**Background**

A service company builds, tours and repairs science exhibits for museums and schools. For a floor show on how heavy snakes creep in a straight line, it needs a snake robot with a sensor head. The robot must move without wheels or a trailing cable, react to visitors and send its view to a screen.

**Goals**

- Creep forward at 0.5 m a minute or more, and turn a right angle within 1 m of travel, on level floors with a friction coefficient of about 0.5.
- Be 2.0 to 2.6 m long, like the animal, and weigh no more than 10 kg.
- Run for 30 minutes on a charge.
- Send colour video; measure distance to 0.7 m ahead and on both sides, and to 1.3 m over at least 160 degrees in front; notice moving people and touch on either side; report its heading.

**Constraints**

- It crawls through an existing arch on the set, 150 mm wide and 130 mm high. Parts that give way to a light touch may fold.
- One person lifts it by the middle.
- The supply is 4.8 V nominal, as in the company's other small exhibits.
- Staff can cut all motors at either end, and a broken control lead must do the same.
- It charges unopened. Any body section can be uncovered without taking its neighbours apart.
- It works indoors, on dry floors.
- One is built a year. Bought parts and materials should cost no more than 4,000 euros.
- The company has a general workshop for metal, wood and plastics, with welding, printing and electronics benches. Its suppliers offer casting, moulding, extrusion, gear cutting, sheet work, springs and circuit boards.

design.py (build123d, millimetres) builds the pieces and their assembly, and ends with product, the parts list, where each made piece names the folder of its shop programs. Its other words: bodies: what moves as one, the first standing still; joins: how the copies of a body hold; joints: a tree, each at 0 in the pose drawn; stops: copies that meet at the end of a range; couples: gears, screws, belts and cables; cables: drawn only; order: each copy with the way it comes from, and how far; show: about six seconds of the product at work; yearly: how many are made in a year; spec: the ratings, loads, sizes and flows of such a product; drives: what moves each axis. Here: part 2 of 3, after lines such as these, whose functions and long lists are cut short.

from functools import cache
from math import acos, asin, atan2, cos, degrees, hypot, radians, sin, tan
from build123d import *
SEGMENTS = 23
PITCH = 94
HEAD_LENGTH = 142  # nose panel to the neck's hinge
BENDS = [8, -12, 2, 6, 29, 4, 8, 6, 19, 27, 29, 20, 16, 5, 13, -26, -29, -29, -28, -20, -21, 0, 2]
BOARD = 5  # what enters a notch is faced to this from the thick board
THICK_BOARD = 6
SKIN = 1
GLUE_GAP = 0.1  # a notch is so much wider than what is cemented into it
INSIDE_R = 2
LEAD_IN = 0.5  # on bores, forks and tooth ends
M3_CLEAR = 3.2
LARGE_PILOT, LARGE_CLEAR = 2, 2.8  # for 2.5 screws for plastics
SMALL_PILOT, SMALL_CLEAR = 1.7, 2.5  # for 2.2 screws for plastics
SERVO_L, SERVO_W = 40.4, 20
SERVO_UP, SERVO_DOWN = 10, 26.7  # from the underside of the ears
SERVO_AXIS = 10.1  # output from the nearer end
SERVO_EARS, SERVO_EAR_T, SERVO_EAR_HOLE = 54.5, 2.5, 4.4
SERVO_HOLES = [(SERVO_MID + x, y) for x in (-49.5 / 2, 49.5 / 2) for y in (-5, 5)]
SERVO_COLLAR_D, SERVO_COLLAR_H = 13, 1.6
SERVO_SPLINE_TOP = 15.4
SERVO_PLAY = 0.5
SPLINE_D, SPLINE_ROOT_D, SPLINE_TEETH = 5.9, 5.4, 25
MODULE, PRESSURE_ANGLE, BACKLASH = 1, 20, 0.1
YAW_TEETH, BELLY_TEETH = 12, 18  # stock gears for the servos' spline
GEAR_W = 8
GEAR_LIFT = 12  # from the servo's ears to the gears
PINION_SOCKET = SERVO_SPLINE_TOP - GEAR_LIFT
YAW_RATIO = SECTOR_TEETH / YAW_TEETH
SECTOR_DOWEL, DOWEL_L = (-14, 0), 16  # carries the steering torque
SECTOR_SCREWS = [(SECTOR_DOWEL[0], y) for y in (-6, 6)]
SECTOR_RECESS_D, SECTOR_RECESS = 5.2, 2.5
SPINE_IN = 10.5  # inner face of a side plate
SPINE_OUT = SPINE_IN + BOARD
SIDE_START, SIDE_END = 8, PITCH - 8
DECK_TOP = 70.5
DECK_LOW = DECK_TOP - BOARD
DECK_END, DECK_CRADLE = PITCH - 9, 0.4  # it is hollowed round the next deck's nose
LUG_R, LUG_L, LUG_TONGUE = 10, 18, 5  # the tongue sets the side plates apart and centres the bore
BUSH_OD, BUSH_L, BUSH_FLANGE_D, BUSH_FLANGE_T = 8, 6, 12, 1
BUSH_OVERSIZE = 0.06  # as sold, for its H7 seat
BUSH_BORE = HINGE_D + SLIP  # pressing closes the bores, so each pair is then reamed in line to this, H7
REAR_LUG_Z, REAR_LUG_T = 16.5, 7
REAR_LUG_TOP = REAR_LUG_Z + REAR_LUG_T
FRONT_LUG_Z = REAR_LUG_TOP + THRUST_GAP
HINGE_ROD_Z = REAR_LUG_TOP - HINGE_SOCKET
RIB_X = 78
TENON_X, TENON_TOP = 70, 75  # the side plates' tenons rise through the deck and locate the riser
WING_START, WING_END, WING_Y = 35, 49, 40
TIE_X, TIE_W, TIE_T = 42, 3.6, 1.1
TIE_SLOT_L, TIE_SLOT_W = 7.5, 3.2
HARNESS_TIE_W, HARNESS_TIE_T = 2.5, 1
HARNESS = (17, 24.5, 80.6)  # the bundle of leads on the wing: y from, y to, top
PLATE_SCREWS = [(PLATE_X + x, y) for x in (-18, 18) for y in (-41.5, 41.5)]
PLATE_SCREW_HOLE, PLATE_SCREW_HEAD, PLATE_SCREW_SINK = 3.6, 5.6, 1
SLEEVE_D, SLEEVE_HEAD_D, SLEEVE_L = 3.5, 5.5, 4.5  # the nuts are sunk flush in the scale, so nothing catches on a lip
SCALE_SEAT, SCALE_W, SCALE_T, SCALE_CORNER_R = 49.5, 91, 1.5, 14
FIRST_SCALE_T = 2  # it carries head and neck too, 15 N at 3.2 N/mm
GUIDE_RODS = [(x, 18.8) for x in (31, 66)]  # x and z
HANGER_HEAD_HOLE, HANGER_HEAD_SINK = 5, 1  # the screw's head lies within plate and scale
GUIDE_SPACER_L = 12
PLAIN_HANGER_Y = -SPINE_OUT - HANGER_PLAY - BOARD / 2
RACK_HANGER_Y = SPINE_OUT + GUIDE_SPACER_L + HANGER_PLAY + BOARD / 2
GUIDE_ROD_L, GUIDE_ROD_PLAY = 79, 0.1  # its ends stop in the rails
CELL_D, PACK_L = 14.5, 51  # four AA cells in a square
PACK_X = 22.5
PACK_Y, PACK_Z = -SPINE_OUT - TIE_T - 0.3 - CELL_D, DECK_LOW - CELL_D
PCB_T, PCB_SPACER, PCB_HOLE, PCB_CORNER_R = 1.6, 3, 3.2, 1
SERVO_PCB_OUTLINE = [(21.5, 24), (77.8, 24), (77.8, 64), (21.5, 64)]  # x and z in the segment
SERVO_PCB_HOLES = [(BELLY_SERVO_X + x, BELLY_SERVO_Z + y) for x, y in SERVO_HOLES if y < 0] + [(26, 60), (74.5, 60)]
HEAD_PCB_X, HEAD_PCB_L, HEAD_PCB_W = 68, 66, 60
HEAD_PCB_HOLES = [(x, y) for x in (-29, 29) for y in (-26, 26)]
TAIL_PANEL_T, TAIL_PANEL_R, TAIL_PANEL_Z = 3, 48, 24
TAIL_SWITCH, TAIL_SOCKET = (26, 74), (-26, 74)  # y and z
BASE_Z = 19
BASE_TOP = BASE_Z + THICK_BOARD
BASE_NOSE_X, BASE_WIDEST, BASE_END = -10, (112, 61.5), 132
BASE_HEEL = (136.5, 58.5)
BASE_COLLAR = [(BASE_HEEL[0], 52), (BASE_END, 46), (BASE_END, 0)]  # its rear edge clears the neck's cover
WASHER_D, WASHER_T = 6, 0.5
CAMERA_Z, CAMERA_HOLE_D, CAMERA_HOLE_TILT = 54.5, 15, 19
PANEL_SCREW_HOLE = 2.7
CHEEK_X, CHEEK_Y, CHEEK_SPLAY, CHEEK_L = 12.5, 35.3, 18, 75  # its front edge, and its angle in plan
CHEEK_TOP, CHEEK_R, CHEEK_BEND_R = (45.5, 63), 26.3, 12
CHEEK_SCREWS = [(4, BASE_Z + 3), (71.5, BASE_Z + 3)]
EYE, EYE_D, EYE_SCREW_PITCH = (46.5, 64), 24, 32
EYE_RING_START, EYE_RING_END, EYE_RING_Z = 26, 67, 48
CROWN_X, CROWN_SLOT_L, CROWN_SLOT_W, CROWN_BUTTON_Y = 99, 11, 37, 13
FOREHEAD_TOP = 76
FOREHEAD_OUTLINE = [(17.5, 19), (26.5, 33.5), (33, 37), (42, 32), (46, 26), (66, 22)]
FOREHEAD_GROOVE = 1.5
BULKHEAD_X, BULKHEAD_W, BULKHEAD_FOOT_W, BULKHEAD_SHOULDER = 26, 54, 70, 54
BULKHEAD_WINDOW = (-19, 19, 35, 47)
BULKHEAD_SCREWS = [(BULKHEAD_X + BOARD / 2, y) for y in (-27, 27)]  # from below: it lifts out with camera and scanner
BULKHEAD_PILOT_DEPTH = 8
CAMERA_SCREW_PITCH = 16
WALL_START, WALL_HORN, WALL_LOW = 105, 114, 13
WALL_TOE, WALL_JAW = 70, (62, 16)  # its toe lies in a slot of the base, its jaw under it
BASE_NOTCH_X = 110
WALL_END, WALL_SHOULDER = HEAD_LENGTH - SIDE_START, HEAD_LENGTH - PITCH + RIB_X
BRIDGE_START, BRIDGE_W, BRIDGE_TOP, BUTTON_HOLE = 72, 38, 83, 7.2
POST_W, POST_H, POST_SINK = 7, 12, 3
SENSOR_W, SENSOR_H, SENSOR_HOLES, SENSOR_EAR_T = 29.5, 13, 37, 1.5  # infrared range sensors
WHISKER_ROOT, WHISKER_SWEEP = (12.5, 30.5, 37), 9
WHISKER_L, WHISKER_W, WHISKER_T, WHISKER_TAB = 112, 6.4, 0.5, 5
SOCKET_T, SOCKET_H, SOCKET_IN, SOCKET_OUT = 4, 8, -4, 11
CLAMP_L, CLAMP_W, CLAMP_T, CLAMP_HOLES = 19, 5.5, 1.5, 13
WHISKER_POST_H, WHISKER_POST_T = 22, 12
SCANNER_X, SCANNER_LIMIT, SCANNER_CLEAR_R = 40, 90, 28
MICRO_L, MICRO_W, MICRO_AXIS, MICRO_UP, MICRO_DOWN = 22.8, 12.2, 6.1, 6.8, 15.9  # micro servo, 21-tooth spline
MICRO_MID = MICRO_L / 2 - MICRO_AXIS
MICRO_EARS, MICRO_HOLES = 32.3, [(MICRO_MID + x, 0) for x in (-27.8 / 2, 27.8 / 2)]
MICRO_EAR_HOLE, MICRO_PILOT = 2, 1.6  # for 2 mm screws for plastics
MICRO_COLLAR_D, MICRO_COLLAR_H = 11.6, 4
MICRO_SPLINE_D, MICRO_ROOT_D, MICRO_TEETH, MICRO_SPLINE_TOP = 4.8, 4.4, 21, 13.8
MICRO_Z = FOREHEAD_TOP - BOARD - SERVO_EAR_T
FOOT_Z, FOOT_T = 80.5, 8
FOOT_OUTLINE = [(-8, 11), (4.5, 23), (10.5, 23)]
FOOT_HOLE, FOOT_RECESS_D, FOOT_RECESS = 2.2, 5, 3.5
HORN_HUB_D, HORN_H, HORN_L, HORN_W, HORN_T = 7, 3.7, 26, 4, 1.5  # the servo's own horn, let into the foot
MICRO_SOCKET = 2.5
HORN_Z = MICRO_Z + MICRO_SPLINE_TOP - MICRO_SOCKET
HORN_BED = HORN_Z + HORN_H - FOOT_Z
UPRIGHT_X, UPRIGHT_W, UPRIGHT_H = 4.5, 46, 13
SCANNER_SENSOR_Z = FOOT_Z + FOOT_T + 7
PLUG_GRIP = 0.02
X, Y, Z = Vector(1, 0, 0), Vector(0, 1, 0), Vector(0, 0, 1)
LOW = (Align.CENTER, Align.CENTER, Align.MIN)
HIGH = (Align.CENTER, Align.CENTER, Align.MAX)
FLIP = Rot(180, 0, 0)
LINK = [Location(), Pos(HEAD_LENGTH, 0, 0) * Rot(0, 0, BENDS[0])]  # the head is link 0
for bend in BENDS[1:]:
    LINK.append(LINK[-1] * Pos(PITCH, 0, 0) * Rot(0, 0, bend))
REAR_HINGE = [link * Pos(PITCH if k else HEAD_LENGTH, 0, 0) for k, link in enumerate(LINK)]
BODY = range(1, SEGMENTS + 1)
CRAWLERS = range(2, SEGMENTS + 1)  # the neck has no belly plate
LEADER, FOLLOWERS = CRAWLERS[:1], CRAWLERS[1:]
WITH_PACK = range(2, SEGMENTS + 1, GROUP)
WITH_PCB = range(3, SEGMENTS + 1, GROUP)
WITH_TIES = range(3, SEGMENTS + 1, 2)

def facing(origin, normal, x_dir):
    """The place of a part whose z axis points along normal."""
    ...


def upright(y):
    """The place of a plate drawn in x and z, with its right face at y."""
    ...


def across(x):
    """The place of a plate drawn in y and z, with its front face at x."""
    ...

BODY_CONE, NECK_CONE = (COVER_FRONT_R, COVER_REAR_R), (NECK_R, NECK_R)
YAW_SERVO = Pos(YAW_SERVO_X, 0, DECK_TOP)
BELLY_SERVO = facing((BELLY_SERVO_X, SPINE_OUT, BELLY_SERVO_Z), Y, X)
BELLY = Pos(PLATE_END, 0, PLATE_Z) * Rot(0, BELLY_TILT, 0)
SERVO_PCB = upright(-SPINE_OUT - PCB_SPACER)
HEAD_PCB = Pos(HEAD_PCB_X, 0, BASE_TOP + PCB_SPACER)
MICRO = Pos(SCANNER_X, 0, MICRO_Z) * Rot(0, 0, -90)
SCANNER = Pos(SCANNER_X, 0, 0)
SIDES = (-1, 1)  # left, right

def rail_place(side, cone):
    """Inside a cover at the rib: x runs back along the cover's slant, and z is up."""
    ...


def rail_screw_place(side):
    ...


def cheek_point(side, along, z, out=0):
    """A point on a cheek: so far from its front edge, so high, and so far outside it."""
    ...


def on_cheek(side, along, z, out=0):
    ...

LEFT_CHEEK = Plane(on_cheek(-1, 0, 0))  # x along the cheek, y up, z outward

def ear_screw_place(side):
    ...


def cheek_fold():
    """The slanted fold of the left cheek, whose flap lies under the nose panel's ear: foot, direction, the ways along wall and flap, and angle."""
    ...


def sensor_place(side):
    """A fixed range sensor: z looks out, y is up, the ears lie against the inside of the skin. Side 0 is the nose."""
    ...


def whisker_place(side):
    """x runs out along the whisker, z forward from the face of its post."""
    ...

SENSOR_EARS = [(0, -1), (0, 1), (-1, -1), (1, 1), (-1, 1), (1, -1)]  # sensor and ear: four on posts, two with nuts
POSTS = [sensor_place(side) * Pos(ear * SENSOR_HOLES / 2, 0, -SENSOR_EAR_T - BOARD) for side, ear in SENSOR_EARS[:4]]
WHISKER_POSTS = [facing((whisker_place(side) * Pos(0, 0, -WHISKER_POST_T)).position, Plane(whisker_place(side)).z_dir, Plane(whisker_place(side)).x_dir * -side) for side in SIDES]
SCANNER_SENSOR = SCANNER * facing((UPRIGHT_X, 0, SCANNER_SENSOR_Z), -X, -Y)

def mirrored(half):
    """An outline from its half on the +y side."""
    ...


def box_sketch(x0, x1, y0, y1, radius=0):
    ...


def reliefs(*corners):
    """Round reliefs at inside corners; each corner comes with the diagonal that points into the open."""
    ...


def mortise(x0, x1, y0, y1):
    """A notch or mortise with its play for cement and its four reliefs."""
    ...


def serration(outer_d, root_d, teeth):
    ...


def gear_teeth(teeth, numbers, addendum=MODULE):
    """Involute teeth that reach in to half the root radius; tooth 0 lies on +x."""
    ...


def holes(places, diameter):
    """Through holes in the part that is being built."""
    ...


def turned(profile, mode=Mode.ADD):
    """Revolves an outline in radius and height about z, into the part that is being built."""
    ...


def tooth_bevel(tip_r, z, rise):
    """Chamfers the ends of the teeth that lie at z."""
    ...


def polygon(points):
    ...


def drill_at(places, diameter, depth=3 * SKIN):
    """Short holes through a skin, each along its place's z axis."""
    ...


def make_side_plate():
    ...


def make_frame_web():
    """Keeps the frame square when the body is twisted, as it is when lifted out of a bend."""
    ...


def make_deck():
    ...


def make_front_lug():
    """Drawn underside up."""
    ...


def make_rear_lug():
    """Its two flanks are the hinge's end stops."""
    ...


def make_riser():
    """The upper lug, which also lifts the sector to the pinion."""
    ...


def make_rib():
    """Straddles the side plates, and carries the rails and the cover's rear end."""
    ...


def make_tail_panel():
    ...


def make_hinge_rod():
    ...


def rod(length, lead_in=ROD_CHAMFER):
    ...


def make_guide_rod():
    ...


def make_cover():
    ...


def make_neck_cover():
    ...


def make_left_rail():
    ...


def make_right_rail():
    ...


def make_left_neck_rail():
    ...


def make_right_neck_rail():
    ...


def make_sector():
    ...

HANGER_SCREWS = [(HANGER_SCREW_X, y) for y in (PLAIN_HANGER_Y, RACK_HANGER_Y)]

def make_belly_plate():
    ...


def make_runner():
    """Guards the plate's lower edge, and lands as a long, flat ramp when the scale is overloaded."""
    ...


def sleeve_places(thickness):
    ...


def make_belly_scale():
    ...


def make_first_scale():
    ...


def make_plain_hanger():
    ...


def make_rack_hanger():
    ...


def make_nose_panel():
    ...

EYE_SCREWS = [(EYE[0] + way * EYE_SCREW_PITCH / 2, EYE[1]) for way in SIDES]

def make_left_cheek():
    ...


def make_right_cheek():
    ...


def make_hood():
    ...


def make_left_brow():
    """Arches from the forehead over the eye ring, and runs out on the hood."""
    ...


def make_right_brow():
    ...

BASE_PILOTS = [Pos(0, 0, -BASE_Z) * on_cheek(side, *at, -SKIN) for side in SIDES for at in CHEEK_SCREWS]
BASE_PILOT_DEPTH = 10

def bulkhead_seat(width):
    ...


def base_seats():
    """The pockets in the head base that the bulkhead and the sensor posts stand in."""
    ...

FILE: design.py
def make_head_base():
    front, rear = (cheek_point(1, along, 0, -SKIN) for along in (0, CHEEK_L))
    with BuildPart() as base:
        with BuildSketch():
            with BuildLine():
                ThreePointArc((front.X, -front.Y), (BASE_NOSE_X, 0), front)
                for side in SIDES:
                    points = [(x, side * y) for x, y in ((front.X, front.Y), (rear.X, rear.Y), BASE_WIDEST, BASE_HEEL, *BASE_COLLAR)]
                    Line(points[:2])
                    ThreePointArc(points[1:4])
                    Polyline(points[3:])
            face = make_face()
            fillet([v for v in face.vertices() if v.X > BASE_END - 1], INSIDE_R)
            add(box_sketch(BASE_NOTCH_X, HEAD_LENGTH, -SPINE_OUT, SPINE_OUT), mode=Mode.SUBTRACT)
            for y in (-SPINE_OUT, SPINE_IN):
                add(mortise(WALL_TOE, HEAD_LENGTH, y, y + BOARD), mode=Mode.SUBTRACT)
        extrude(amount=THICK_BOARD)
        with BuildSketch(Plane.XY.offset(THICK_BOARD)):
            add(list(base_seats()))
        extrude(amount=-POST_SINK, mode=Mode.SUBTRACT)
        holes([(HEAD_PCB_X + x, y) for x, y in HEAD_PCB_HOLES], LARGE_PILOT)
        holes(BULKHEAD_SCREWS, LARGE_CLEAR)
        drill_at(BASE_PILOTS, LARGE_PILOT, BASE_PILOT_DEPTH)
    return base.part


def make_sensor_post():
    with BuildPart() as post:
        extrude(box_sketch(-POST_W / 2, POST_W / 2, -SENSOR_H / 2 - POST_SINK, POST_H - SENSOR_H / 2), amount=BOARD)
        holes([(0, 0)], LARGE_PILOT)
    return post.part


def make_whisker_post():
    low = BASE_TOP - WHISKER_ROOT[2]
    with BuildPart() as post:
        extrude(box_sketch(-POST_W / 2, POST_W / 2, low, low + WHISKER_POST_H), amount=WHISKER_POST_T)
        holes([(0, way * CLAMP_HOLES / 2) for way in SIDES], SMALL_PILOT)
    return post.part


def make_whisker_clamp():
    with BuildPart() as clamp:
        with BuildSketch():
            SlotOverall(CLAMP_L, CLAMP_W, rotation=90)
        extrude(amount=CLAMP_T)
        holes([(0, way * CLAMP_HOLES / 2) for way in SIDES], SMALL_CLEAR)
    return clamp.part


BULKHEAD_PILOTS = [across(BULKHEAD_X).inverse() * Pos(x, y, BASE_TOP - POST_SINK) * FLIP for x, y in BULKHEAD_SCREWS]


def make_bulkhead():
    """Carries the camera and the forehead."""
    with BuildPart() as bulkhead:
        with BuildSketch():
            half = [(BULKHEAD_FOOT_W / 2, BASE_TOP - POST_SINK), (BULKHEAD_FOOT_W / 2, BULKHEAD_SHOULDER),
                    (BULKHEAD_W / 2, FOREHEAD_TOP - 2 * BOARD), (BULKHEAD_W / 2, FOREHEAD_TOP - BOARD + FOREHEAD_GROOVE)]
            Polygon(*half, *[(-y, z) for y, z in reversed(half)], align=None)
            add(box_sketch(*BULKHEAD_WINDOW, 3), mode=Mode.SUBTRACT)
        extrude(amount=BOARD)
        holes([(side * CAMERA_SCREW_PITCH / 2, CAMERA_Z) for side in SIDES], SMALL_CLEAR)
        drill_at(BULKHEAD_PILOTS, LARGE_PILOT, BULKHEAD_PILOT_DEPTH)
    return bulkhead.part


def make_forehead():
    """Drawn as it is routed, underside up."""
    half_w, half_l = ((size + SERVO_PLAY - GLUE_GAP) / 2 for size in (MICRO_W, MICRO_L))
    with BuildPart() as deck:
        with BuildSketch() as outline:
            Polygon(mirrored(FOREHEAD_OUTLINE), align=None)
            fillet(outline.vertices().filter_by_position(Axis.X, 30, 60), 3)
            with Locations((SCANNER_X, MICRO_MID)):
                add(mortise(-half_w, half_w, -half_l, half_l), mode=Mode.SUBTRACT)
        extrude(amount=BOARD)
        with BuildSketch(Plane.XY.offset(BOARD)):
            add(bulkhead_seat(BULKHEAD_W))
        extrude(amount=-FOREHEAD_GROOVE, mode=Mode.SUBTRACT)
        holes([(SCANNER_X, x) for x, _ in MICRO_HOLES], MICRO_PILOT)
    return deck.part


def make_eye_ring():
    """Sets the motion sensor back from the cheek, and carries the brow. It is turned over for the right side."""
    foot, along, down, _, angle = cheek_fold()
    clear = LEFT_CHEEK.to_local_coords(foot + down * CHEEK_BEND_R * tan(radians(angle / 2)))
    with BuildPart() as ring:
        with BuildSketch():
            with Locations(CHEEK_TOP):
                Circle(CHEEK_R - SKIN - GLUE_GAP / 2)
            add(box_sketch(EYE_RING_START, EYE_RING_END, EYE_RING_Z, 100), mode=Mode.INTERSECT)
            with Locations(Pos(clear.X, clear.Y) * Rot(0, 0, degrees(asin(along.Z)))):
                Rectangle(200, 50, align=(Align.CENTER, Align.MIN), mode=Mode.SUBTRACT)
        extrude(amount=BOARD)
        holes([EYE], EYE_D)
        holes(EYE_SCREWS, PANEL_SCREW_HOLE)
    return ring.part


def make_head_wall():
    """Two of them carry the neck's hinge and the crown bridge."""
    top = BRIDGE_TOP - BOARD + FOREHEAD_GROOVE
    with BuildPart() as wall:
        with BuildSketch():
            Polygon((WALL_START, BASE_TOP), (WALL_TOE, BASE_TOP), (WALL_TOE, BASE_Z), (WALL_JAW[0], BASE_Z), WALL_JAW, (WALL_START, WALL_LOW),
                    (WALL_END, WALL_LOW), (WALL_END, DECK_LOW), (WALL_SHOULDER, DECK_LOW), (WALL_SHOULDER, TENON_TOP), (WALL_HORN, TENON_TOP),
                    (WALL_HORN, top), (WALL_START, top), align=None)
            add(reliefs((WALL_START, BASE_TOP, -1, 1), (WALL_TOE, BASE_Z, -1, 1), (WALL_SHOULDER, DECK_LOW, 1, 1), (WALL_HORN, TENON_TOP, 1, 1)), mode=Mode.SUBTRACT)
            add(mortise(HEAD_LENGTH - LUG_L, HEAD_LENGTH, REAR_LUG_Z, REAR_LUG_TOP), mode=Mode.SUBTRACT)
        extrude(amount=BOARD)
    return wall.part


def make_head_deck():
    with BuildPart() as deck:
        with BuildSketch():
            add(box_sketch(WALL_HORN, HEAD_LENGTH + DECK_END - PITCH, -SPINE_OUT, SPINE_OUT))
            for y in (-SPINE_IN - 2 * BOARD, SPINE_IN):
                add(mortise(0, WALL_SHOULDER, y, y + 2 * BOARD), mode=Mode.SUBTRACT)
            with Locations((HEAD_LENGTH, 0)):
                Circle(LUG_R + DECK_CRADLE, mode=Mode.SUBTRACT)
        extrude(amount=BOARD)
        holes([(HEAD_LENGTH + x, y) for x, y in SECTOR_SCREWS], LARGE_PILOT)
    return deck.part


def bridge_seats():
    return [mortise(WALL_START, WALL_HORN + BOARD, y, y + BOARD) for y in (-SPINE_OUT, SPINE_IN)]


def make_crown_bridge():
    """Holds the buttons under the crown slot, and the compass far from motors and steel. Drawn underside up."""
    with BuildPart() as bridge:
        with BuildSketch():
            add(box_sketch(BRIDGE_START, WALL_HORN, -BRIDGE_W / 2, BRIDGE_W / 2, 3))
        extrude(amount=BOARD)
        with BuildSketch(Plane.XY.offset(BOARD)):
            add(bridge_seats())
        extrude(amount=-FOREHEAD_GROOVE, mode=Mode.SUBTRACT)
        holes([(CROWN_X, side * CROWN_BUTTON_Y) for side in SIDES], BUTTON_HOLE)
    return bridge.part


def horn_outline(play=0):
    with BuildSketch(mode=Mode.PRIVATE) as outline:
        Circle((HORN_HUB_D + play) / 2)
        SlotOverall(HORN_L + play, HORN_W + play, rotation=90)
    return outline.sketch


def make_scanner_foot():
    with BuildPart() as foot:
        extrude(polygon(mirrored(FOOT_OUTLINE)), amount=FOOT_T, dir=Z)
        extrude(horn_outline(GLUE_GAP), amount=HORN_BED, dir=Z, mode=Mode.SUBTRACT)
        with Locations((0, 0, FOOT_T)):
            CounterBoreHole(FOOT_HOLE / 2, FOOT_RECESS_D / 2, FOOT_RECESS)
    return foot.part


def make_scanner_upright():
    with BuildPart() as post:
        extrude(box_sketch(-UPRIGHT_W / 2, UPRIGHT_W / 2, FOOT_Z + FOOT_T, FOOT_Z + FOOT_T + UPRIGHT_H), amount=THICK_BOARD)
        holes([(side * SENSOR_HOLES / 2, SCANNER_SENSOR_Z) for side in SIDES], LARGE_PILOT)
    return post.part


def make_servo_board():
    with BuildPart() as board:
        extrude(polygon(SERVO_PCB_OUTLINE), amount=PCB_T, dir=Z)
        fillet(board.edges().filter_by(Axis.Z), PCB_CORNER_R)
        holes(SERVO_PCB_HOLES, PCB_HOLE)
    return board.part


def make_head_board():
    with BuildPart() as board:
        with BuildSketch():
            RectangleRounded(HEAD_PCB_L, HEAD_PCB_W, PCB_CORNER_R)
        extrude(amount=PCB_T)
        holes(HEAD_PCB_HOLES, PCB_HOLE)
    return board.part


# ---------------------------------------------------------------- bought parts
def block(x0, x1, y0, y1, z0, z1, radius=0, mode=Mode.ADD):
    extrude(Plane.XY.offset(z0) * box_sketch(x0, x1, y0, y1, radius), amount=z1 - z0, mode=mode)


def pan_screw(d, length, head_d, head_h, pointed=False):
    tip = [(0.1 * d, -length), (d / 2, 0.8 * d - length)] if pointed else [(0.38 * d, -length), (d / 2, 0.12 * d - length)]
    with BuildPart() as screw:
        with BuildSketch(Plane.XZ):
            with BuildLine():
                Polyline((0.3 * head_d, head_h), (0, head_h), (0, -length), *tip, (d / 2, 0), (head_d / 2, 0), (head_d / 2, 0.45 * head_h))
                TangentArc((head_d / 2, 0.45 * head_h), (0.3 * head_d, head_h), tangent=(0, 1))
            make_face()
        revolve(axis=Axis.Z)
        with Locations((0, 0, head_h)):
            Box(head_d * 0.55, d * 0.24, head_h, mode=Mode.SUBTRACT)
            Box(d * 0.24, head_d * 0.55, head_h, mode=Mode.SUBTRACT)
    return screw.part


def tapping_screw(d, length):
    return pan_screw(d, length, 1.9 * d, 0.83 * d, pointed=True)


def machine_screw(d, length):
    return pan_screw(d, length, *{2: (4, 1.6), 2.5: (5, 2.1), 3: (5.6, 2.4)}[d])


def make_servo_screw():
    """Its flange covers the servo's wide ear hole."""
    with BuildPart() as screw:
        add(pan_screw(2.5, 8, 4.4, 2.2))
        Cylinder(3.25, 0.6, align=LOW)
    return screw.part


def make_pinion_screw():
    with BuildPart() as screw:
        turned([(0, -8), (1.2, -8), (1.5, -7.7), (1.5, 0), (2.85, 0), (2.85, 0.4), (2.2, 1.2), (1.3, 1.65), (0, 1.65)])
        with BuildSketch(Plane.XY.offset(1.65)):
            RegularPolygon(1, 6, major_radius=False)
        extrude(amount=-1.1, mode=Mode.SUBTRACT)
    return screw.part


def make_plate_screw():
    with BuildPart() as screw:
        turned([(0, 0), (0, -6), (1, -6), (1.25, -5.75), (1.25, -1.55), (PLATE_SCREW_HEAD / 2, 0)])
        extrude(polygon(serration(1.7, 1.7, 3)), amount=1.2, dir=-Z, mode=Mode.SUBTRACT)
    return screw.part


def make_sleeve_nut():
    with BuildPart() as sleeve:
        turned([(1.25, 0), (SLEEVE_HEAD_D / 2, 0), (SLEEVE_D / 2, (SLEEVE_HEAD_D - SLEEVE_D) / 2), (SLEEVE_D / 2, SLEEVE_L), (1.25, SLEEVE_L)])
        Box(SLEEVE_HEAD_D, 0.6, 1, mode=Mode.SUBTRACT)  # its slot
    return sleeve.part


def make_washer():
    with BuildPart() as washer:
        Cylinder(WASHER_D / 2, WASHER_T, align=LOW)
        holes([(0, 0)], PANEL_SCREW_HOLE)
    return washer.part


def nut(d, flats, height):
    with BuildPart() as hexagon:
        with BuildSketch():
            RegularPolygon(flats / 2, 6, major_radius=False)
            Circle(d / 2, mode=Mode.SUBTRACT)
        extrude(amount=height)
    return hexagon.part


def spacer(length):
    with BuildPart() as sleeve:
        Cylinder(3, length, align=LOW)
        holes([(0, 0)], M3_CLEAR)
    return sleeve.part


def make_bush():
    with BuildPart() as bush:
        low, r = BUSH_FLANGE_T - BUSH_L, (BUSH_OD + BUSH_OVERSIZE) / 2
        turned([(BUSH_BORE / 2, low), (r - 0.3, low), (r, low + 0.5), (r, 0), (BUSH_FLANGE_D / 2, 0),
                (BUSH_FLANGE_D / 2, BUSH_FLANGE_T), (BUSH_BORE / 2 + 0.3, BUSH_FLANGE_T), (BUSH_BORE / 2, BUSH_FLANGE_T - 0.3)])
    return bush.part


def servo_gear(teeth):
    """Its socket is the servos' 25-tooth spline."""
    with BuildPart() as pinion:
        with BuildSketch():
            Circle(MODULE * (teeth / 2 - 1.25))
            add(gear_teeth(teeth, range(teeth)))
        extrude(amount=GEAR_W)
        tooth_bevel(MODULE * (teeth / 2 + 1), 0, LEAD_IN)
        extrude(polygon(serration(SPLINE_D, SPLINE_ROOT_D, SPLINE_TEETH)), amount=PINION_SOCKET, dir=Z, mode=Mode.SUBTRACT)
        holes([(0, 0)], M3_CLEAR)
    return pinion.part


def make_scanner_horn():
    """Its socket is the micro servo's 21-tooth spline."""
    with BuildPart() as horn:
        Cylinder(HORN_HUB_D / 2, HORN_H, align=LOW)
        extrude(Plane.XY.offset(HORN_H) * horn_outline(), amount=HORN_T, dir=-Z)
        extrude(polygon(serration(MICRO_SPLINE_D, MICRO_ROOT_D, MICRO_TEETH)), amount=MICRO_SOCKET, dir=Z, mode=Mode.SUBTRACT)
        holes([(0, 0)], FOOT_HOLE)
    return horn.part


def servo_case(length, width, axis, up, down, ears, ear_holes, hole_d, collar_d, collar_h, spline_d):
    """The output is on the z axis, the ears' underside on z = 0, the long end toward +x."""
    middle = length / 2 - axis
    with BuildPart() as case:
        block(-axis, length - axis, -width / 2, width / 2, -down, up, width / 20)
        block(middle - ears / 2, middle + ears / 2, -width / 2, width / 2, 0, SERVO_EAR_T, width / 12)
        holes(ear_holes, hole_d)
        with Locations((0, 0, up)):
            Cylinder(collar_d / 2, collar_h, align=LOW)
        with Locations((0, 0, up + collar_h)):
            Hole(spline_d / 2 + 0.05, 2)
    return case.part


def servo_output(low, top, socket, outer_d, root_d, teeth, screw_d):
    with BuildPart() as output:
        with Locations((0, 0, low)):
            Cylinder(outer_d / 2, top - socket - low, align=LOW)
        extrude(Plane.XY.offset(top - socket) * polygon(serration(outer_d, root_d, teeth)), amount=socket, dir=Z)
        with Locations((0, 0, top)):
            Hole(screw_d / 2, 4.8)
    return output.part

def make_servo_case():
    return servo_case(SERVO_L, SERVO_W, SERVO_AXIS, SERVO_UP, SERVO_DOWN, SERVO_EARS, SERVO_HOLES, SERVO_EAR_HOLE, SERVO_COLLAR_D, SERVO_COLLAR_H, SPLINE_D)


def make_servo_output():
    return servo_output(SERVO_UP + SERVO_COLLAR_H - 2, SERVO_SPLINE_TOP, PINION_SOCKET, SPLINE_D, SPLINE_ROOT_D, SPLINE_TEETH, 3)


def make_micro_case():
    return servo_case(MICRO_L, MICRO_W, MICRO_AXIS, MICRO_UP, MICRO_DOWN, MICRO_EARS, MICRO_HOLES, MICRO_EAR_HOLE, MICRO_COLLAR_D, MICRO_COLLAR_H, MICRO_SPLINE_D)


def make_micro_output():
    return servo_output(MICRO_UP + MICRO_COLLAR_H - 2, MICRO_SPLINE_TOP, MICRO_SOCKET, MICRO_SPLINE_D, MICRO_ROOT_D, MICRO_TEETH, 2)


def sensor_ears(z):
    with BuildSketch(Plane.XY.offset(z), mode=Mode.PRIVATE) as ears:
        SlotCenterToCenter(SENSOR_HOLES, 7.4)
        with GridLocations(SENSOR_HOLES, 0, 2, 1):
            Circle(M3_CLEAR / 2, mode=Mode.SUBTRACT)
    return ears.sketch


def make_range_sensor():
    w, h, face = SENSOR_W / 2, SENSOR_H / 2, 2.5
    with BuildPart() as sensor:
        block(-w, w, -h, h, face - 13.5, face)
        extrude(sensor_ears(-SENSOR_EAR_T), amount=SENSOR_EAR_T)
        block(-5, 5, h, h + 5.5, -11, -5)  # its socket
        block(-4.5, 13, -4.2, 4.2, face - 2, face, 0.5, Mode.SUBTRACT)  # receiver
        block(-13, -6, -4.2, 4.2, face - 0.8, face, 0.5, Mode.SUBTRACT)  # emitter
        for x, floor in ((-9.5, 0.8), (9, 2)):
            with Locations((x, 0, face - floor - 3)):
                Sphere(3.8)
    return sensor.part


def make_scanner_sensor():
    w, h, depth = SENSOR_W / 2, SENSOR_H / 2, 21.5
    with BuildPart() as sensor:
        block(-w, w, -h, h, 0, 8)
        extrude(sensor_ears(0), amount=SENSOR_EAR_T)
        block(-4, 4, -h + 1, h - 1, 8, 17)
        for x in (-w, w - 11):  # the hoods of emitter and receiver
            block(x, x + 11, -h + 0.3, h - 0.3, 8, depth, 1.5)
            block(x + 1, x + 10, -h + 1.3, h - 1.3, depth - 4, depth, 0.8, Mode.SUBTRACT)
            with Locations((x + 5.5, 0, depth - 8)):
                Sphere(5.2)
        block(PLUG_GRIP - 4, 4 - PLUG_GRIP, h - 4, h, 3.5, 7.2, mode=Mode.SUBTRACT)  # its socket
    return sensor.part


def make_scanner_plug():
    with BuildPart() as plug:
        block(-5, 5, SENSOR_H / 2, SENSOR_H / 2 + 6.5, 3, 8)
        block(-4, 4, SENSOR_H / 2 - 4, SENSOR_H / 2 + 8.5, 3.5, 7.2)
    return plug.part


def make_motion_sensor():
    """Its flange lies on z = 0 against the eye ring, and the milky lens looks along z."""
    with BuildPart() as sensor:
        with BuildSketch():
            SlotCenterToCenter(EYE_SCREW_PITCH, 7)
        extrude(amount=-4)
        turned([(0, -10), (13, -10), (13, 0), (EYE_D / 2 - 0.2, 0), (EYE_D / 2 - 0.2, 2), (0, 2)])
        holes([(way * EYE_SCREW_PITCH / 2, 0) for way in SIDES], 2.5)
    return sensor.part


def make_camera():
    with BuildPart() as camera:
        block(-11, 11, -11, 11, 0, 8, 1)
        turned([(0, 8), (6.5, 8), (6.5, 16), (4.5, 16), (3, 14.5), (0, 15)])
        with Locations([Pos(side * CAMERA_SCREW_PITCH / 2, 0) * FLIP for side in SIDES]):
            Cylinder(1, 5, align=HIGH, mode=Mode.SUBTRACT)
    return camera.part


def make_whisker():
    middle = SOCKET_T / 2
    with BuildPart() as whisker:
        low, high, start = middle - WHISKER_T / 2, middle + WHISKER_T / 2, SOCKET_OUT + WHISKER_TAB
        block(start, start + WHISKER_L, -WHISKER_W / 2, WHISKER_W / 2, low, high)
        for y in (-2, 0.5):  # its two solder tabs
            block(SOCKET_OUT - WHISKER_TAB, start, y, y + 1.5, low, high)
    return whisker.part


def make_whisker_socket():
    with BuildPart() as socket:
        block(SOCKET_IN, SOCKET_OUT, -SOCKET_H / 2, SOCKET_H / 2, 0, SOCKET_T)
        add(make_whisker(), mode=Mode.SUBTRACT)
    return socket.part


def make_crown_button():
    with BuildPart() as button:
        turned([(0, -14), (2.5, -14), (2.5, -10), (3.5, -10), (3.5, 0), (5, 0), (5, 4), (3, 4), (3, 6), (0, 6)])
        block(-4, 4, -4.5, 4.5, 6, 14, 1.5)
        fillet(button.edges().group_by(Axis.Z)[-1], 1)
    return button.part


def module(length, width, can):
    """A small bought board with its shield can, lying on z = 0 on foam tape."""
    with BuildPart() as board:
        block(-length / 2, length / 2, -width / 2, width / 2, 0, 2.5, 1)
        block(-can / 2, can / 2, 2 - width / 2, width / 2 - 2, 2.5, 5)
    return board.part


def pack_section(grow=0):
    return box_sketch(PACK_Y - CELL_D - grow, PACK_Y + CELL_D + grow, PACK_Z - CELL_D - grow, PACK_Z + CELL_D + grow, CELL_D / 2 + grow)


def make_pack():
    with BuildPart() as pack:
        extrude(pack_section(), amount=PACK_L)
    return pack.part


def make_pack_tie():
    """Drawn tight round the pack and the deck's wing, through the slot at the wing's root."""
    with BuildPart() as tie:
        with BuildSketch(mode=Mode.PRIVATE) as bundle:
            add(pack_section())
            add(box_sketch(-WING_Y, PACK_Y + CELL_D, PACK_Z, DECK_TOP))
            add(polygon([(-WING_Y, DECK_TOP), (-WING_Y, PACK_Z), (PACK_Y - CELL_D + 0.7, PACK_Z + CELL_D / 2 + 3.1)]))
        with BuildSketch():
            offset(bundle.sketch, TIE_T)
            add(bundle.sketch, mode=Mode.SUBTRACT)
        extrude(amount=TIE_W / 2, both=True)
        block(PACK_Y - 3, PACK_Y + 3, PACK_Z - CELL_D - 4.5, PACK_Z - CELL_D - TIE_T, -3, 3)
    return tie.part


def make_harness_tie():
    """Holds the leads on the deck's wing, away from the gears."""
    inner, outer, top = HARNESS
    with BuildPart() as tie:
        bundle = polygon([(SPINE_OUT + TIE_SLOT_W, DECK_LOW), (WING_Y, DECK_LOW), (WING_Y, DECK_TOP), (outer, top), (inner, top), (inner, DECK_TOP + 1)])
        with BuildSketch():
            offset(bundle, HARNESS_TIE_T)
            add(bundle, mode=Mode.SUBTRACT)
        extrude(amount=HARNESS_TIE_W / 2, both=True)
        block(WING_Y - 8, WING_Y - 3, DECK_LOW - 3.6, DECK_LOW - HARNESS_TIE_T, -2.35, 2.35)
    return tie.part


def make_master_switch():
    """Its case seats behind the panel on z = 0."""
    with BuildPart() as switch:
        block(-6.6, 6.6, -4, 4, -9.7, 0)
        block(-5.5, 1, -1, 1, -14, -9.7)
        Cylinder(3, 9, align=LOW)
        with Locations(Pos(0, 0, 7) * Rot(0, 6, 0)):
            Cone(1.2, 1.5, 12.5, align=LOW)
    return switch.part


def make_charge_socket():
    with BuildPart() as socket:
        turned([(0, -13), (3.25, -13), (3.25, -8), (4, -8), (4, 0), (5, 0), (5, 2), (2.9, 2), (2.9, -7), (1, -7), (1, 0.5), (0, 0.5)])
    return socket.part


# ---------------------------------------------------------------- places
RADIO_X, RADIO_Z, COMPASS_X = 120, 48, 83
HINGED = range(SEGMENTS)  # links with a segment behind them
BEHIND = Rot(0, 0, 180)
SERVOS = [LINK[k] * YAW_SERVO for k in BODY] + [LINK[k] * BELLY_SERVO for k in CRAWLERS]
OUTPUT_ANGLES = [180 / YAW_TEETH + YAW_RATIO * bend for bend in BENDS] + [90 for _ in CRAWLERS]
OUTPUTS = [servo * Rot(0, 0, angle) for servo, angle in zip(SERVOS, OUTPUT_ANGLES)]
YAW_OUTPUTS, BELLY_OUTPUTS = OUTPUTS[:SEGMENTS], OUTPUTS[SEGMENTS:]
SENSOR_SCREWS = [sensor_place(side) * Pos(ear * SENSOR_HOLES / 2, 0, SKIN) for side, ear in SENSOR_EARS]
PCB_SCREWS = [LINK[k] * SERVO_PCB * Pos(x, z) for k in WITH_PCB for x, z in SERVO_PCB_HOLES] + [HEAD_PCB * Pos(x, y) for x, y in HEAD_PCB_HOLES]
BUTTONS = [Pos(CROWN_X, side * CROWN_BUTTON_Y, BRIDGE_TOP) for side in SIDES]
CAMERA = facing((BULKHEAD_X, 0, CAMERA_Z), -X, -Y)
RADIO, TRANSMITTER = (facing((RADIO_X, side * SPINE_OUT, RADIO_Z), Y * side, X) for side in (1, -1))
COMPASS = Pos(COMPASS_X, 0, BRIDGE_TOP - BOARD) * FLIP
TAIL = LINK[-1] * across(SIDE_END)

if __name__ == "__main__":
    side_plate, deck, front_lug, rear_lug, riser, rib = make_side_plate(), make_deck(), make_front_lug(), make_rear_lug(), make_riser(), make_rib()
    hinge_rod, guide_rod, bush, sector, body_cover = make_hinge_rod(), make_guide_rod(), make_bush(), make_sector(), make_cover()
    yaw_pinion, belly_pinion, dowel, left_rail, right_rail = servo_gear(YAW_TEETH), servo_gear(BELLY_TEETH), rod(DOWEL_L, 0.3), make_left_rail(), make_right_rail()
    belly_plate, runner, scale_leaf, plain_hanger, rack_hanger = make_belly_plate(), make_runner(), make_belly_scale(), make_plain_hanger(), make_rack_hanger()
    servo, output, pack, pack_tie, servo_board = make_servo_case(), make_servo_output(), make_pack(), make_pack_tie(), make_servo_board()
    sensor_post, whisker_post, whisker_clamp, eye_ring, head_wall = make_sensor_post(), make_whisker_post(), make_whisker_clamp(), make_eye_ring(), make_head_wall()
    range_sensor, motion_sensor, whisker, whisker_socket, button = make_range_sensor(), make_motion_sensor(), make_whisker(), make_whisker_socket(), make_crown_button()
    large_screw, board_screw, sensor_screw, sector_screw = (tapping_screw(2.5, length) for length in (10, 9.5, 8, 25))
    small_screw, hanger_screw, long_screw = (tapping_screw(*size) for size in ((2, 7), (2.2, 10), (2.2, 13)))
    servo_screw, pinion_screw, plate_screw, harness_tie = make_servo_screw(), make_pinion_screw(), make_plate_screw(), make_harness_tie()
    flank_screw, ear_screw, eye_screw, camera_screw = (machine_screw(*size) for size in ((3, 8), (2.5, 6), (2.5, 10), (2, 8)))
    plate_nut, ear_washer, ear_nut, flank_nut, button_nut = make_sleeve_nut(), make_washer(), nut(2.5, 5, 2.75), nut(3, 5.5, 4), nut(7, 10, 2)
    frame_web, guide_spacer, board_spacer = make_frame_web(), spacer(GUIDE_SPACER_L), spacer(PCB_SPACER)

    assembly = Compound(children=[
        *[LINK[k] * upright(y) * side_plate for k in BODY for y in (-SPINE_IN, SPINE_OUT)],  # Side plate
        *[LINK[k] * Pos(0, 0, DECK_LOW) * deck for k in BODY],  # Deck
        *[LINK[k] * Pos(0, 0, FRONT_LUG_Z + BOARD) * FLIP * front_lug for k in BODY],  # Front lug
        *[hinge * Pos(0, 0, REAR_LUG_Z) * BEHIND * rear_lug for hinge in REAR_HINGE],  # Rear lug
        *[LINK[k] * across(RIB_X) * rib for k in BODY],  # Rib
        *[LINK[k] * across(SIDE_START) * frame_web for k in BODY],  # Frame web
        *[LINK[k] * seat * bush for k in BODY for seat in (Pos(0, 0, FRONT_LUG_Z) * FLIP, Pos(0, 0, DECK_TOP))],  # Bush
        *[REAR_HINGE[k] * Pos(0, 0, DECK_TOP) * BEHIND * riser for k in HINGED],  # Riser
        *[REAR_HINGE[k] * Pos(0, 0, HINGE_ROD_Z) * hinge_rod for k in HINGED],  # Hinge rod
        *[REAR_HINGE[k] * Pos(*SECTOR_DOWEL, DECK_TOP) * dowel for k in HINGED],  # Sector dowel
        *[REAR_HINGE[k] * Pos(0, 0, DECK_TOP + GEAR_LIFT) * sector for k in HINGED],  # Sector
        *[REAR_HINGE[k] * Pos(x, y, DECK_TOP + GEAR_LIFT + GEAR_W - SECTOR_RECESS) * sector_screw for k in HINGED for x, y in SECTOR_SCREWS],  # Sector screw
        *[place * servo for place in SERVOS[:SEGMENTS]],  # Yaw servo
        *[place * output for place in YAW_OUTPUTS],  # Yaw servo output
        SERVOS[SEGMENTS] * servo,  # First belly servo-1
        BELLY_OUTPUTS[0] * output,  # First belly servo output-1
        *[place * servo for place in SERVOS[SEGMENTS + 1:]],  # Belly servo
        *[place * output for place in BELLY_OUTPUTS[1:]],  # Belly servo output
        *[place * Pos(x, y, SERVO_EAR_T) * servo_screw for place in SERVOS for x, y in SERVO_HOLES],  # Servo screw
        *[place * Pos(0, 0, GEAR_LIFT) * yaw_pinion for place in YAW_OUTPUTS],  # Yaw pinion
        *[place * Pos(0, 0, GEAR_LIFT) * belly_pinion for place in BELLY_OUTPUTS],  # Belly pinion
        *[place * Pos(0, 0, GEAR_LIFT + GEAR_W) * pinion_screw for place in OUTPUTS],  # Pinion screw
        *[LINK[k] * facing((x, -GUIDE_ROD_L / 2, z), Y, X) * guide_rod for k in BODY for x, z in GUIDE_RODS],  # Guide rod
        *[LINK[k] * facing((x, SPINE_OUT, z), Y, X) * guide_spacer for k in CRAWLERS for x, z in GUIDE_RODS],  # Guide spacer
        *[LINK[k] * BELLY * belly_plate for k in CRAWLERS],  # Belly plate
        *[LINK[k] * BELLY * runner for k in CRAWLERS],  # Runner
        LINK[LEADER[0]] * BELLY * make_first_scale(),  # First scale-1
        *[LINK[k] * BELLY * scale_leaf for k in FOLLOWERS],  # Belly scale
        *[LINK[k] * upright(PLAIN_HANGER_Y + BOARD / 2) * plain_hanger for k in CRAWLERS],  # Plain hanger
        *[LINK[k] * upright(RACK_HANGER_Y + BOARD / 2) * rack_hanger for k in CRAWLERS],  # Rack hanger
        *[LINK[k] * BELLY * Pos(x, y, HANGER_HEAD_SINK) * FLIP * hanger_screw for k in CRAWLERS for x, y in HANGER_SCREWS],  # Hanger screw
        *[LINK[k] * BELLY * Pos(x, y, THICK_BOARD - PLATE_SCREW_SINK) * plate_screw for k in CRAWLERS for x, y in PLATE_SCREWS],  # Plate screw
        *[LINK[k] * BELLY * place * plate_nut for k in CRAWLERS for place in sleeve_places(FIRST_SCALE_T if k in LEADER else SCALE_T)],  # Plate nut
        LINK[1] * rail_place(-1, NECK_CONE) * make_left_neck_rail(),  # Left neck rail-1
        LINK[1] * rail_place(1, NECK_CONE) * make_right_neck_rail(),  # Right neck rail-1
        *[LINK[k] * rail_place(-1, BODY_CONE) * left_rail for k in CRAWLERS],  # Left rail
        *[LINK[k] * rail_place(1, BODY_CONE) * right_rail for k in CRAWLERS],  # Right rail
        *[LINK[k] * rail_screw_place(side) * long_screw for k in BODY for side in SIDES],  # Rail screw
        LINK[1] * make_neck_cover(),  # Neck cover-1
        *[LINK[k] * body_cover for k in CRAWLERS],  # Cover
        *[LINK[k] * across(PACK_X) * pack for k in WITH_PACK],  # Battery pack
        *[LINK[k] * across(TIE_X) * pack_tie for k in WITH_PACK],  # Pack tie
        *[LINK[k] * facing((TIE_X, 0, 0), X * side, Y * side) * harness_tie for k in WITH_TIES for side in SIDES],  # Harness tie
        *[LINK[k] * SERVO_PCB * servo_board for k in WITH_PCB],  # Servo board
        *[place * Pos(0, 0, -PCB_SPACER) * board_spacer for place in PCB_SCREWS],  # Board spacer
        *[place * Pos(0, 0, PCB_T) * board_screw for place in PCB_SCREWS],  # Board screw
        TAIL * make_tail_panel(),  # Tail panel-1
        TAIL * Pos(TAIL_SWITCH) * make_master_switch(),  # Master switch-1
        TAIL * Pos(*TAIL_SWITCH, TAIL_PANEL_T) * nut(6, 8, 2),  # Switch nut-1
        TAIL * Pos(*TAIL_SOCKET, TAIL_PANEL_T) * make_charge_socket(),  # Charge socket-1
        TAIL * Pos(TAIL_SOCKET) * FLIP * nut(8, 13, 4),  # Socket nut-1
        Pos(0, 0, BASE_Z) * make_head_base(),  # Head base-1
        *[upright(y) * head_wall for y in (-SPINE_IN, SPINE_OUT)],  # Head wall
        Pos(0, 0, DECK_LOW) * make_head_deck(),  # Head deck-1
        HEAD_PCB * make_head_board(),  # Head board-1
        RADIO * module(26, 22, 18),  # Radio-1
        TRANSMITTER * module(24, 18, 16),  # Video transmitter-1
        Pos(0, 0, BRIDGE_TOP) * FLIP * make_crown_bridge(),  # Crown bridge-1
        COMPASS * module(18, 18, 5),  # Compass-1
        *[place * button for place in BUTTONS],  # Crown button
        *[place * Pos(0, 0, -BOARD) * FLIP * Rot(0, 0, 30) * button_nut for place in BUTTONS],  # Button nut
        across(BULKHEAD_X) * make_bulkhead(),  # Bulkhead-1
        *[Pos(x, y, BASE_Z) * FLIP * large_screw for x, y in BULKHEAD_SCREWS],  # Bulkhead screw
        CAMERA * make_camera(),  # Camera-1
        *[CAMERA * Pos(side * CAMERA_SCREW_PITCH / 2, 0, -BOARD) * FLIP * camera_screw for side in SIDES],  # Camera screw
        Pos(0, 0, FOREHEAD_TOP) * FLIP * make_forehead(),  # Forehead-1
        MICRO * make_micro_case(),  # Scanner servo-1
        SCANNER * Pos(0, 0, MICRO_Z) * make_micro_output(),  # Scanner servo output-1
        *[MICRO * Pos(x, y) * FLIP * small_screw for x, y in MICRO_HOLES],  # Scanner servo screw
        SCANNER * Pos(0, 0, HORN_Z) * make_scanner_horn(),  # Scanner horn-1
        SCANNER * Pos(0, 0, FOOT_Z) * make_scanner_foot(),  # Scanner foot-1
        SCANNER * Pos(0, 0, FOOT_Z + FOOT_T - FOOT_RECESS) * machine_screw(2, 6),  # Foot screw-1
        SCANNER * across(UPRIGHT_X) * make_scanner_upright(),  # Scanner upright-1
        SCANNER_SENSOR * make_scanner_sensor(),  # Rotating range sensor-1
        SCANNER_SENSOR * make_scanner_plug(),  # Sensor plug-1
        *[SCANNER_SENSOR * Pos(side * SENSOR_HOLES / 2, 0, SENSOR_EAR_T) * sensor_screw for side in SIDES],  # Scanner screw
        *[place * sensor_post for place in POSTS],  # Sensor post
        *[sensor_place(side) * range_sensor for side in (0, *SIDES)],  # Range sensor
        *[place * sensor_screw for place in SENSOR_SCREWS[:len(POSTS)]],  # Sensor screw
        *[place * flank_screw for place in SENSOR_SCREWS[len(POSTS):]],  # Flank screw
        *[place * Pos(0, 0, -SKIN - SENSOR_EAR_T) * FLIP * Rot(0, 0, 30) * flank_nut for place in SENSOR_SCREWS[len(POSTS):]],  # Flank nut
        *[place * whisker_post for place in WHISKER_POSTS],  # Whisker post
        *[whisker_place(side) * whisker_socket for side in SIDES],  # Whisker socket
        *[whisker_place(side) * whisker for side in SIDES],  # Whisker
        *[whisker_place(side) * Pos(0, 0, SOCKET_T) * whisker_clamp for side in SIDES],  # Whisker clamp
        *[whisker_place(side) * Pos(0, way * CLAMP_HOLES / 2, SOCKET_T + CLAMP_T) * long_screw for side in SIDES for way in SIDES],  # Clamp screw
        make_hood(),  # Hood-1
        make_nose_panel(),  # Nose panel-1
        make_left_cheek(),  # Left cheek-1
        make_right_cheek(),  # Right cheek-1
        make_left_brow(),  # Left brow-1
        make_right_brow(),  # Right brow-1
        on_cheek(-1, 0, 0, -SKIN - BOARD) * eye_ring,  # Eye ring-1
        on_cheek(1, 0, 0, -SKIN) * Rot(0, 180, 0) * eye_ring,  # Eye ring-2
        *[on_cheek(side, *EYE, -SKIN - BOARD) * motion_sensor for side in SIDES],  # Motion sensor
        *[on_cheek(side, *at) * eye_screw for side in SIDES for at in EYE_SCREWS],  # Eye screw
        *[on_cheek(side, *at) * large_screw for side in SIDES for at in CHEEK_SCREWS],  # Cheek screw
        *[ear_screw_place(side) * ear_washer for side in SIDES],  # Ear washer
        *[ear_screw_place(side) * Pos(0, 0, WASHER_T) * ear_screw for side in SIDES],  # Ear screw
        *[ear_screw_place(side) * Pos(0, 0, -2 * SKIN) * FLIP * ear_nut for side in SIDES],  # Ear nut
    ])


# ---------------------------------------------------------------- the product
YELLOW = "#e6bf12 plastic"
ROOT = SEGMENTS // 2 + 1
EACH = {  # the links that carry a piece, and how many each of them has
    **dict.fromkeys(["Deck", "Front lug", "Rib", "Frame web", "Yaw servo", "Yaw servo output", "Yaw pinion"], (BODY, 1)),
    **dict.fromkeys(["Side plate", "Bush", "Guide rod", "Rail screw"], (BODY, 2)),
    **dict.fromkeys(["Riser", "Hinge rod", "Sector", "Sector dowel"], (HINGED, 1)),
    **dict.fromkeys(["Neck cover", "Left neck rail", "Right neck rail"], ([1], 1)),
    **dict.fromkeys(["First belly servo", "First belly servo output", "First scale"], (LEADER, 1)),
    **dict.fromkeys(["Belly servo", "Belly servo output", "Belly scale"], (FOLLOWERS, 1)),
    **dict.fromkeys(["Belly pinion", "Belly plate", "Runner", "Plain hanger", "Rack hanger", "Cover", "Left rail", "Right rail"], (CRAWLERS, 1)),
    **dict.fromkeys(["Guide spacer", "Hanger screw"], (CRAWLERS, 2)),
    **dict.fromkeys(["Plate screw", "Plate nut"], (CRAWLERS, 4)),
    **dict.fromkeys(["Battery pack", "Pack tie"], (WITH_PACK, 1)),
    **dict.fromkeys(["Board spacer", "Board screw"], ([*WITH_PCB, 0], 4)),
    "Sector screw": (HINGED, 2), "Harness tie": (WITH_TIES, 2), "Rear lug": (range(SEGMENTS + 1), 1), "Servo board": (WITH_PCB, 1),
    **dict.fromkeys(["Tail panel", "Master switch", "Switch nut", "Charge socket", "Socket nut"], ([SEGMENTS], 1)),
    **dict.fromkeys(["Head base", "Head deck", "Head board", "Radio", "Video transmitter", "Crown bridge", "Compass", "Bulkhead", "Camera", "Forehead",
                     "Scanner servo", "Hood", "Nose panel", "Left cheek", "Right cheek", "Left brow", "Right brow"], ([0], 1)),
    **dict.fromkeys(["Head wall", "Crown button", "Button nut", "Camera screw", "Scanner servo screw", "Flank screw", "Flank nut", "Whisker post", "Whisker socket",
                     "Whisker", "Whisker clamp", "Eye ring", "Motion sensor", "Ear screw", "Ear washer", "Ear nut", "Bulkhead screw"], ([0], 2)),
    **dict.fromkeys(["Sensor post", "Sensor screw", "Clamp screw", "Eye screw", "Cheek screw"], ([0], 4)),
    "Range sensor": ([0], 3),
}
BELLY_PIECES = ["Belly plate", "Runner", "First scale", "Belly scale", "Plain hanger", "Rack hanger", "Hanger screw", "Plate screw", "Plate nut"]
FRAME_PIECES = [piece for piece in EACH if piece not in BELLY_PIECES and not piece.endswith(("output", "pinion"))]
SCANNER_COPIES = ["Scanner servo output-1", "Scanner horn-1", "Scanner foot-1", "Foot screw-1", "Scanner upright-1", "Rotating range sensor-1", "Sensor plug-1", "Scanner screw-1", "Scanner screw-2"]


def numbered(piece, place, count=1):
    return [f"{piece}-{place * count + n + 1}" for n in range(count)]


def on(k, *pieces):
    """The names of these pieces' copies on link k."""
    return [name for piece in pieces for links, count in [EACH[piece]] if k in links for name in numbered(piece, links.index(k), count)]


def one(k, piece):
    return on(k, piece)[0]


def at_servo(kind, k, piece):
    """The names of the pinion's screw or the ear screws at the yaw or belly servo of segment k."""
    return numbered(piece, k - 1 if kind == "Yaw" else SEGMENTS + k - 2, len(SERVO_HOLES) if piece == "Servo screw" else 1)


def servo_of(kind, k):
    """The names of the case and the output of the yaw or belly servo of segment k."""
    piece = "First belly servo" if kind == "Belly" and k in LEADER else f"{kind} servo"
    return on(k, piece, f"{piece} output")


def kinds(k):
    return ["Yaw"] * (k in BODY) + ["Belly"] * (k in CRAWLERS)


def body(k):
    return f"segment {k}" if k else "head"


def spot(place, *point):
    return [round(v, 3) for v in (place * Pos(*point)).position]


def way(place, direction):
    return [round(v, 5) for v in (place * Pos(Vector(direction))).position - place.position]


def made(material, finish, *pieces, **more):
    return {piece: {"folder": piece.lower().replace(" ", "_"), "material": material, "finish": finish, **more} for piece in pieces}


def bought(name, material, finish, grams, **more):
    return {"bought": name, "material": material, "finish": finish, "grams": grams, **more}


def thread(d, pitch, start, end, male=False):
    return {"male": male, "d": d, "pitch": pitch, "from": list(start), "to": list(end)}


def servo_unit(piece, name, grams, output_grams, screw, pitch, top):
    return {piece: bought(name, "pa6, glass-filled", "black plastic", grams),
            f"{piece} output": bought(name, "brass", "brass", output_grams, threads=[thread(screw, pitch, (0, 0, top), (0, 0, top - 4.8))])}


def panel_nut(d, pitch, flats, height, grams):
    return bought(f"thin panel nut M{d}x{pitch}, hexagon {flats}, {height} thick, brass", "brass", "nickel", grams, threads=[thread(d, pitch, (0, 0, 0), (0, 0, height))])


PIECES = {
    **made("PVC", YELLOW, "Side plate", "Deck", "Front lug", "Rear lug", "Riser", "Rib", "Frame web", "Tail panel", "Belly plate", "Head base", "Head wall", "Head deck",
           "Crown bridge", "Bulkhead", "Forehead", "Sensor post", "Whisker post", "Eye ring", "Scanner foot", "Scanner upright"),
    **made("ABS", YELLOW, "Cover", "Neck cover", "Belly scale", flexible=True),  # the covers are sprung over their ribs; the scale is a leaf spring
    **made("ABS", YELLOW, "First scale", "Hood", "Nose panel", "Left cheek", "Right cheek", "Left brow", "Right brow", "Left rail", "Right rail", "Left neck rail", "Right neck rail"),
    **made("PA6-GF30", "black plastic", "Sector"),  # from plate; a stalled servo puts 210 N on a tooth, 65 MPa at its root
    **made("acetal (POM)", "black plastic", "Plain hanger", "Rack hanger"),
    **made("spring steel", "steel", "Guide rod"),  # music wire
    **made("stainless steel 304", "stainless steel", "Runner", "Hinge rod"),
    **made("aluminium 5052-H32", "aluminium", "Whisker clamp"),
    **made("FR4", "black plastic", "Servo board", "Head board"),
    **servo_unit("Yaw servo", "hobby servo standard 60 g, digital, metal gears, 270 deg, 2 N m, with potentiometer, 4.8 to 6.8 V, lead 500", 58.8, 1.2, 3, 0.5, SERVO_SPLINE_TOP),
    **servo_unit("First belly servo", "hobby servo standard 55 g, metal gears, 1 N m, with potentiometer, 4.8 to 6 V, lead 500", 53.8, 1.2, 3, 0.5, SERVO_SPLINE_TOP),
    **servo_unit("Belly servo", "hobby servo standard 40 g, plastic gears, 0.4 N m, with potentiometer, 4.8 to 6 V, lead 500", 38.8, 1.2, 3, 0.5, SERVO_SPLINE_TOP),
    **servo_unit("Scanner servo", "hobby servo micro 9 g, plastic gears, 0.15 N m, with potentiometer, 4.8 V", 8.3, 0.7, 2, 0.4, MICRO_SPLINE_TOP),
    "Yaw pinion": bought("servo spur gear, module 1, 12 teeth, 8 wide, for the 25-tooth spline, stainless steel", "stainless steel 303", "stainless steel", 5.7),
    "Belly pinion": bought("servo spur gear, module 1, 18 teeth, 8 wide, for the 25-tooth spline, acetal", "pom", "black plastic", 2.6),
    "Scanner horn": bought("servo horn, two arms, 26 long, for the 21-tooth spline, nylon", "pa66", "white plastic", 0.25),
    "Plate nut": bought("countersunk sleeve nut M2.5 x 4.5, barrel 3.5, head 5.5, slotted", "stainless steel 304", "stainless steel", 0.21, threads=[thread(2.5, 0.45, (0, 0, 0), (0, 0, SLEEVE_L))]),
    "Battery pack": bought("NiMH battery pack, 4 high-drain AA cells in a square, 4.8 V 2 Ah, with 15 A strap fuse and XT30 lead, shrink-wrapped", "NiMH cells", "black plastic", 110),
    "Pack tie": bought("cable tie 3.6 x 200, nylon, 180 N", "pa66", "black plastic", 0.96, flexible=True),
    "Harness tie": bought("cable tie 2.5 x 160, nylon, 80 N", "pa66", "black plastic", 0.3, flexible=True),
    "Servo screw": bought("flange-head screw for plastics 2.5 x 8, flange 6.5", "steel", "zinc steel", 0.5, threads=[thread(2.5, -1.12, (0, 0, 0), (0, 0, -8), male=True)]),
    "Bush": bought("flanged plain bush 6 x 8 x 6, flange 12, plastic", "pom", "grey plastic", 0.27),
    "Guide spacer": bought("round spacer M3 x 12, bore 3.2, outside 6, nylon", "pa66", "white plastic", 0.28),
    "Board spacer": bought("round spacer M3 x 3, bore 3.2, outside 6, nylon", "pa66", "white plastic", 0.07),
    "Range sensor": bought("infrared range sensor, 10 to 80 cm, analogue, 5 V 30 mA", "ABS", "black plastic", 3.6),
    "Rotating range sensor": bought("infrared range sensor, 20 to 150 cm, analogue, 5 V 33 mA", "ABS", "black plastic", 4.8),
    "Sensor plug": bought("3-pin plug and socket, 2 mm pitch", "pa66", "white plastic", 0.4),
    "Motion sensor": bought("pyroelectric motion sensor with flat Fresnel lens, 5 V 1 mA", "HDPE", "#e8e2e0 plastic", 6,
                            threads=[thread(2.5, 0.45, (way_ * EYE_SCREW_PITCH / 2, 0, 0), (way_ * EYE_SCREW_PITCH / 2, 0, -4)) for way_ in SIDES]),
    "Camera": bought("miniature colour video camera 22 x 22, 5 V 80 mA", "ABS", "black plastic", 10,
                     threads=[thread(2, 0.4, (side * CAMERA_SCREW_PITCH / 2, 0, 0), (side * CAMERA_SCREW_PITCH / 2, 0, 5)) for side in SIDES]),
    "Whisker": bought("flex sensor strip 112 x 6.4, 10 to 40 kilohm", "polyimide", "#a8561a plastic", 0.5, flexible=True),
    "Whisker socket": bought("2-pin clincher connector for flat film, 2.54 mm pitch", "pa66", "#b8321e plastic", 0.6),

    "Radio": bought("two-way packet radio module 433 MHz, serial, 3.3 V 30 mA, on foam tape", "FR4", "green plastic", 6),
    "Video transmitter": bought("video transmitter module 2.4 GHz 10 mW, 5 V 70 mA, on foam tape", "FR4", "green plastic", 5),
    "Compass": bought("electronic compass module, I2C, 3.3 V 5 mA, on foam tape", "FR4", "green plastic", 2),
    "Crown button": bought("latching panel push button M7, changeover contact, black cap, 1 A", "pa66", "#2a1d18 plastic", 3, threads=[thread(7, 0.75, (0, 0, 0), (0, 0, -10), male=True)]),
    "Master switch": bought("toggle switch M6, on-off, SPST, 3 A 250 V", "brass", "nickel", 4.5, threads=[thread(6, 0.75, (0, 0, 0), (0, 0, 9), male=True)]),
    "Button nut": panel_nut(7, 0.75, 10, 2, 0.8), "Switch nut": panel_nut(6, 0.75, 8, 2, 0.45), "Socket nut": panel_nut(8, 1, 13, 4, 3.2),
    "Scanner screw": {"bought": "TAPPING 2.5x8", "finish": "blackened steel"},
    # The plate, pinion and foot screws are ordered with a nylon locking patch, which their sizes don't name
    **{piece: {"bought": size} for size, pieces in {
        "JACK 5.5x2.1": ["Charge socket"],
        "TAPPING 2.5x10": ["Cheek screw", "Bulkhead screw"], "TAPPING 2.5x9.5": ["Board screw"], "TAPPING 2.5x8": ["Sensor screw"], "TAPPING 2.5x25": ["Sector screw"],
        "TAPPING 2x7": ["Scanner servo screw"], "TAPPING 2.2x10": ["Hanger screw"], "TAPPING 2.2x13": ["Rail screw", "Clamp screw"],
        "ISO7380 M3x8": ["Pinion screw"], "ISO7045 M3x8": ["Flank screw"], "ISO7045 M2.5x6": ["Ear screw"], "ISO7045 M2.5x10": ["Eye screw"],
        "ISO7045 M2x8": ["Camera screw"], "ISO7045 M2x6": ["Foot screw"], "ISO10642 M2.5x6": ["Plate screw"],
        "ISO2338 3x16": ["Sector dowel"], "ISO7089 M2.5": ["Ear washer"], "ISO10511 M2.5": ["Ear nut"], "ISO10511 M3": ["Flank nut"],
    }.items() for piece in pieces},
}

# ---------------------------------------------------------------- bodies, joins, joints and drives
BODIES = {body(k): on(k, *FRAME_PIECES) + [name for kind in kinds(k) for name in at_servo(kind, k, "Servo screw")] for k in sorted(range(SEGMENTS + 1), key=lambda k: k != ROOT)}
BODIES["scanner"] = SCANNER_COPIES
JOINTS = [{"name": "scan", "type": "hinge", "on": "head", "moves": "scanner", "at": [SCANNER_X, 0, MICRO_Z + MICRO_UP], "axis": [0, 0, 1], "range": [-SCANNER_LIMIT, SCANNER_LIMIT]}]
DRIVES = [{"joint": "scan", "by": ["Scanner servo-1", "Scanner servo output-1"], "rated": 0.05, "peak": 0.15, "speed": 500}]
COUPLES, STOPS = [], []
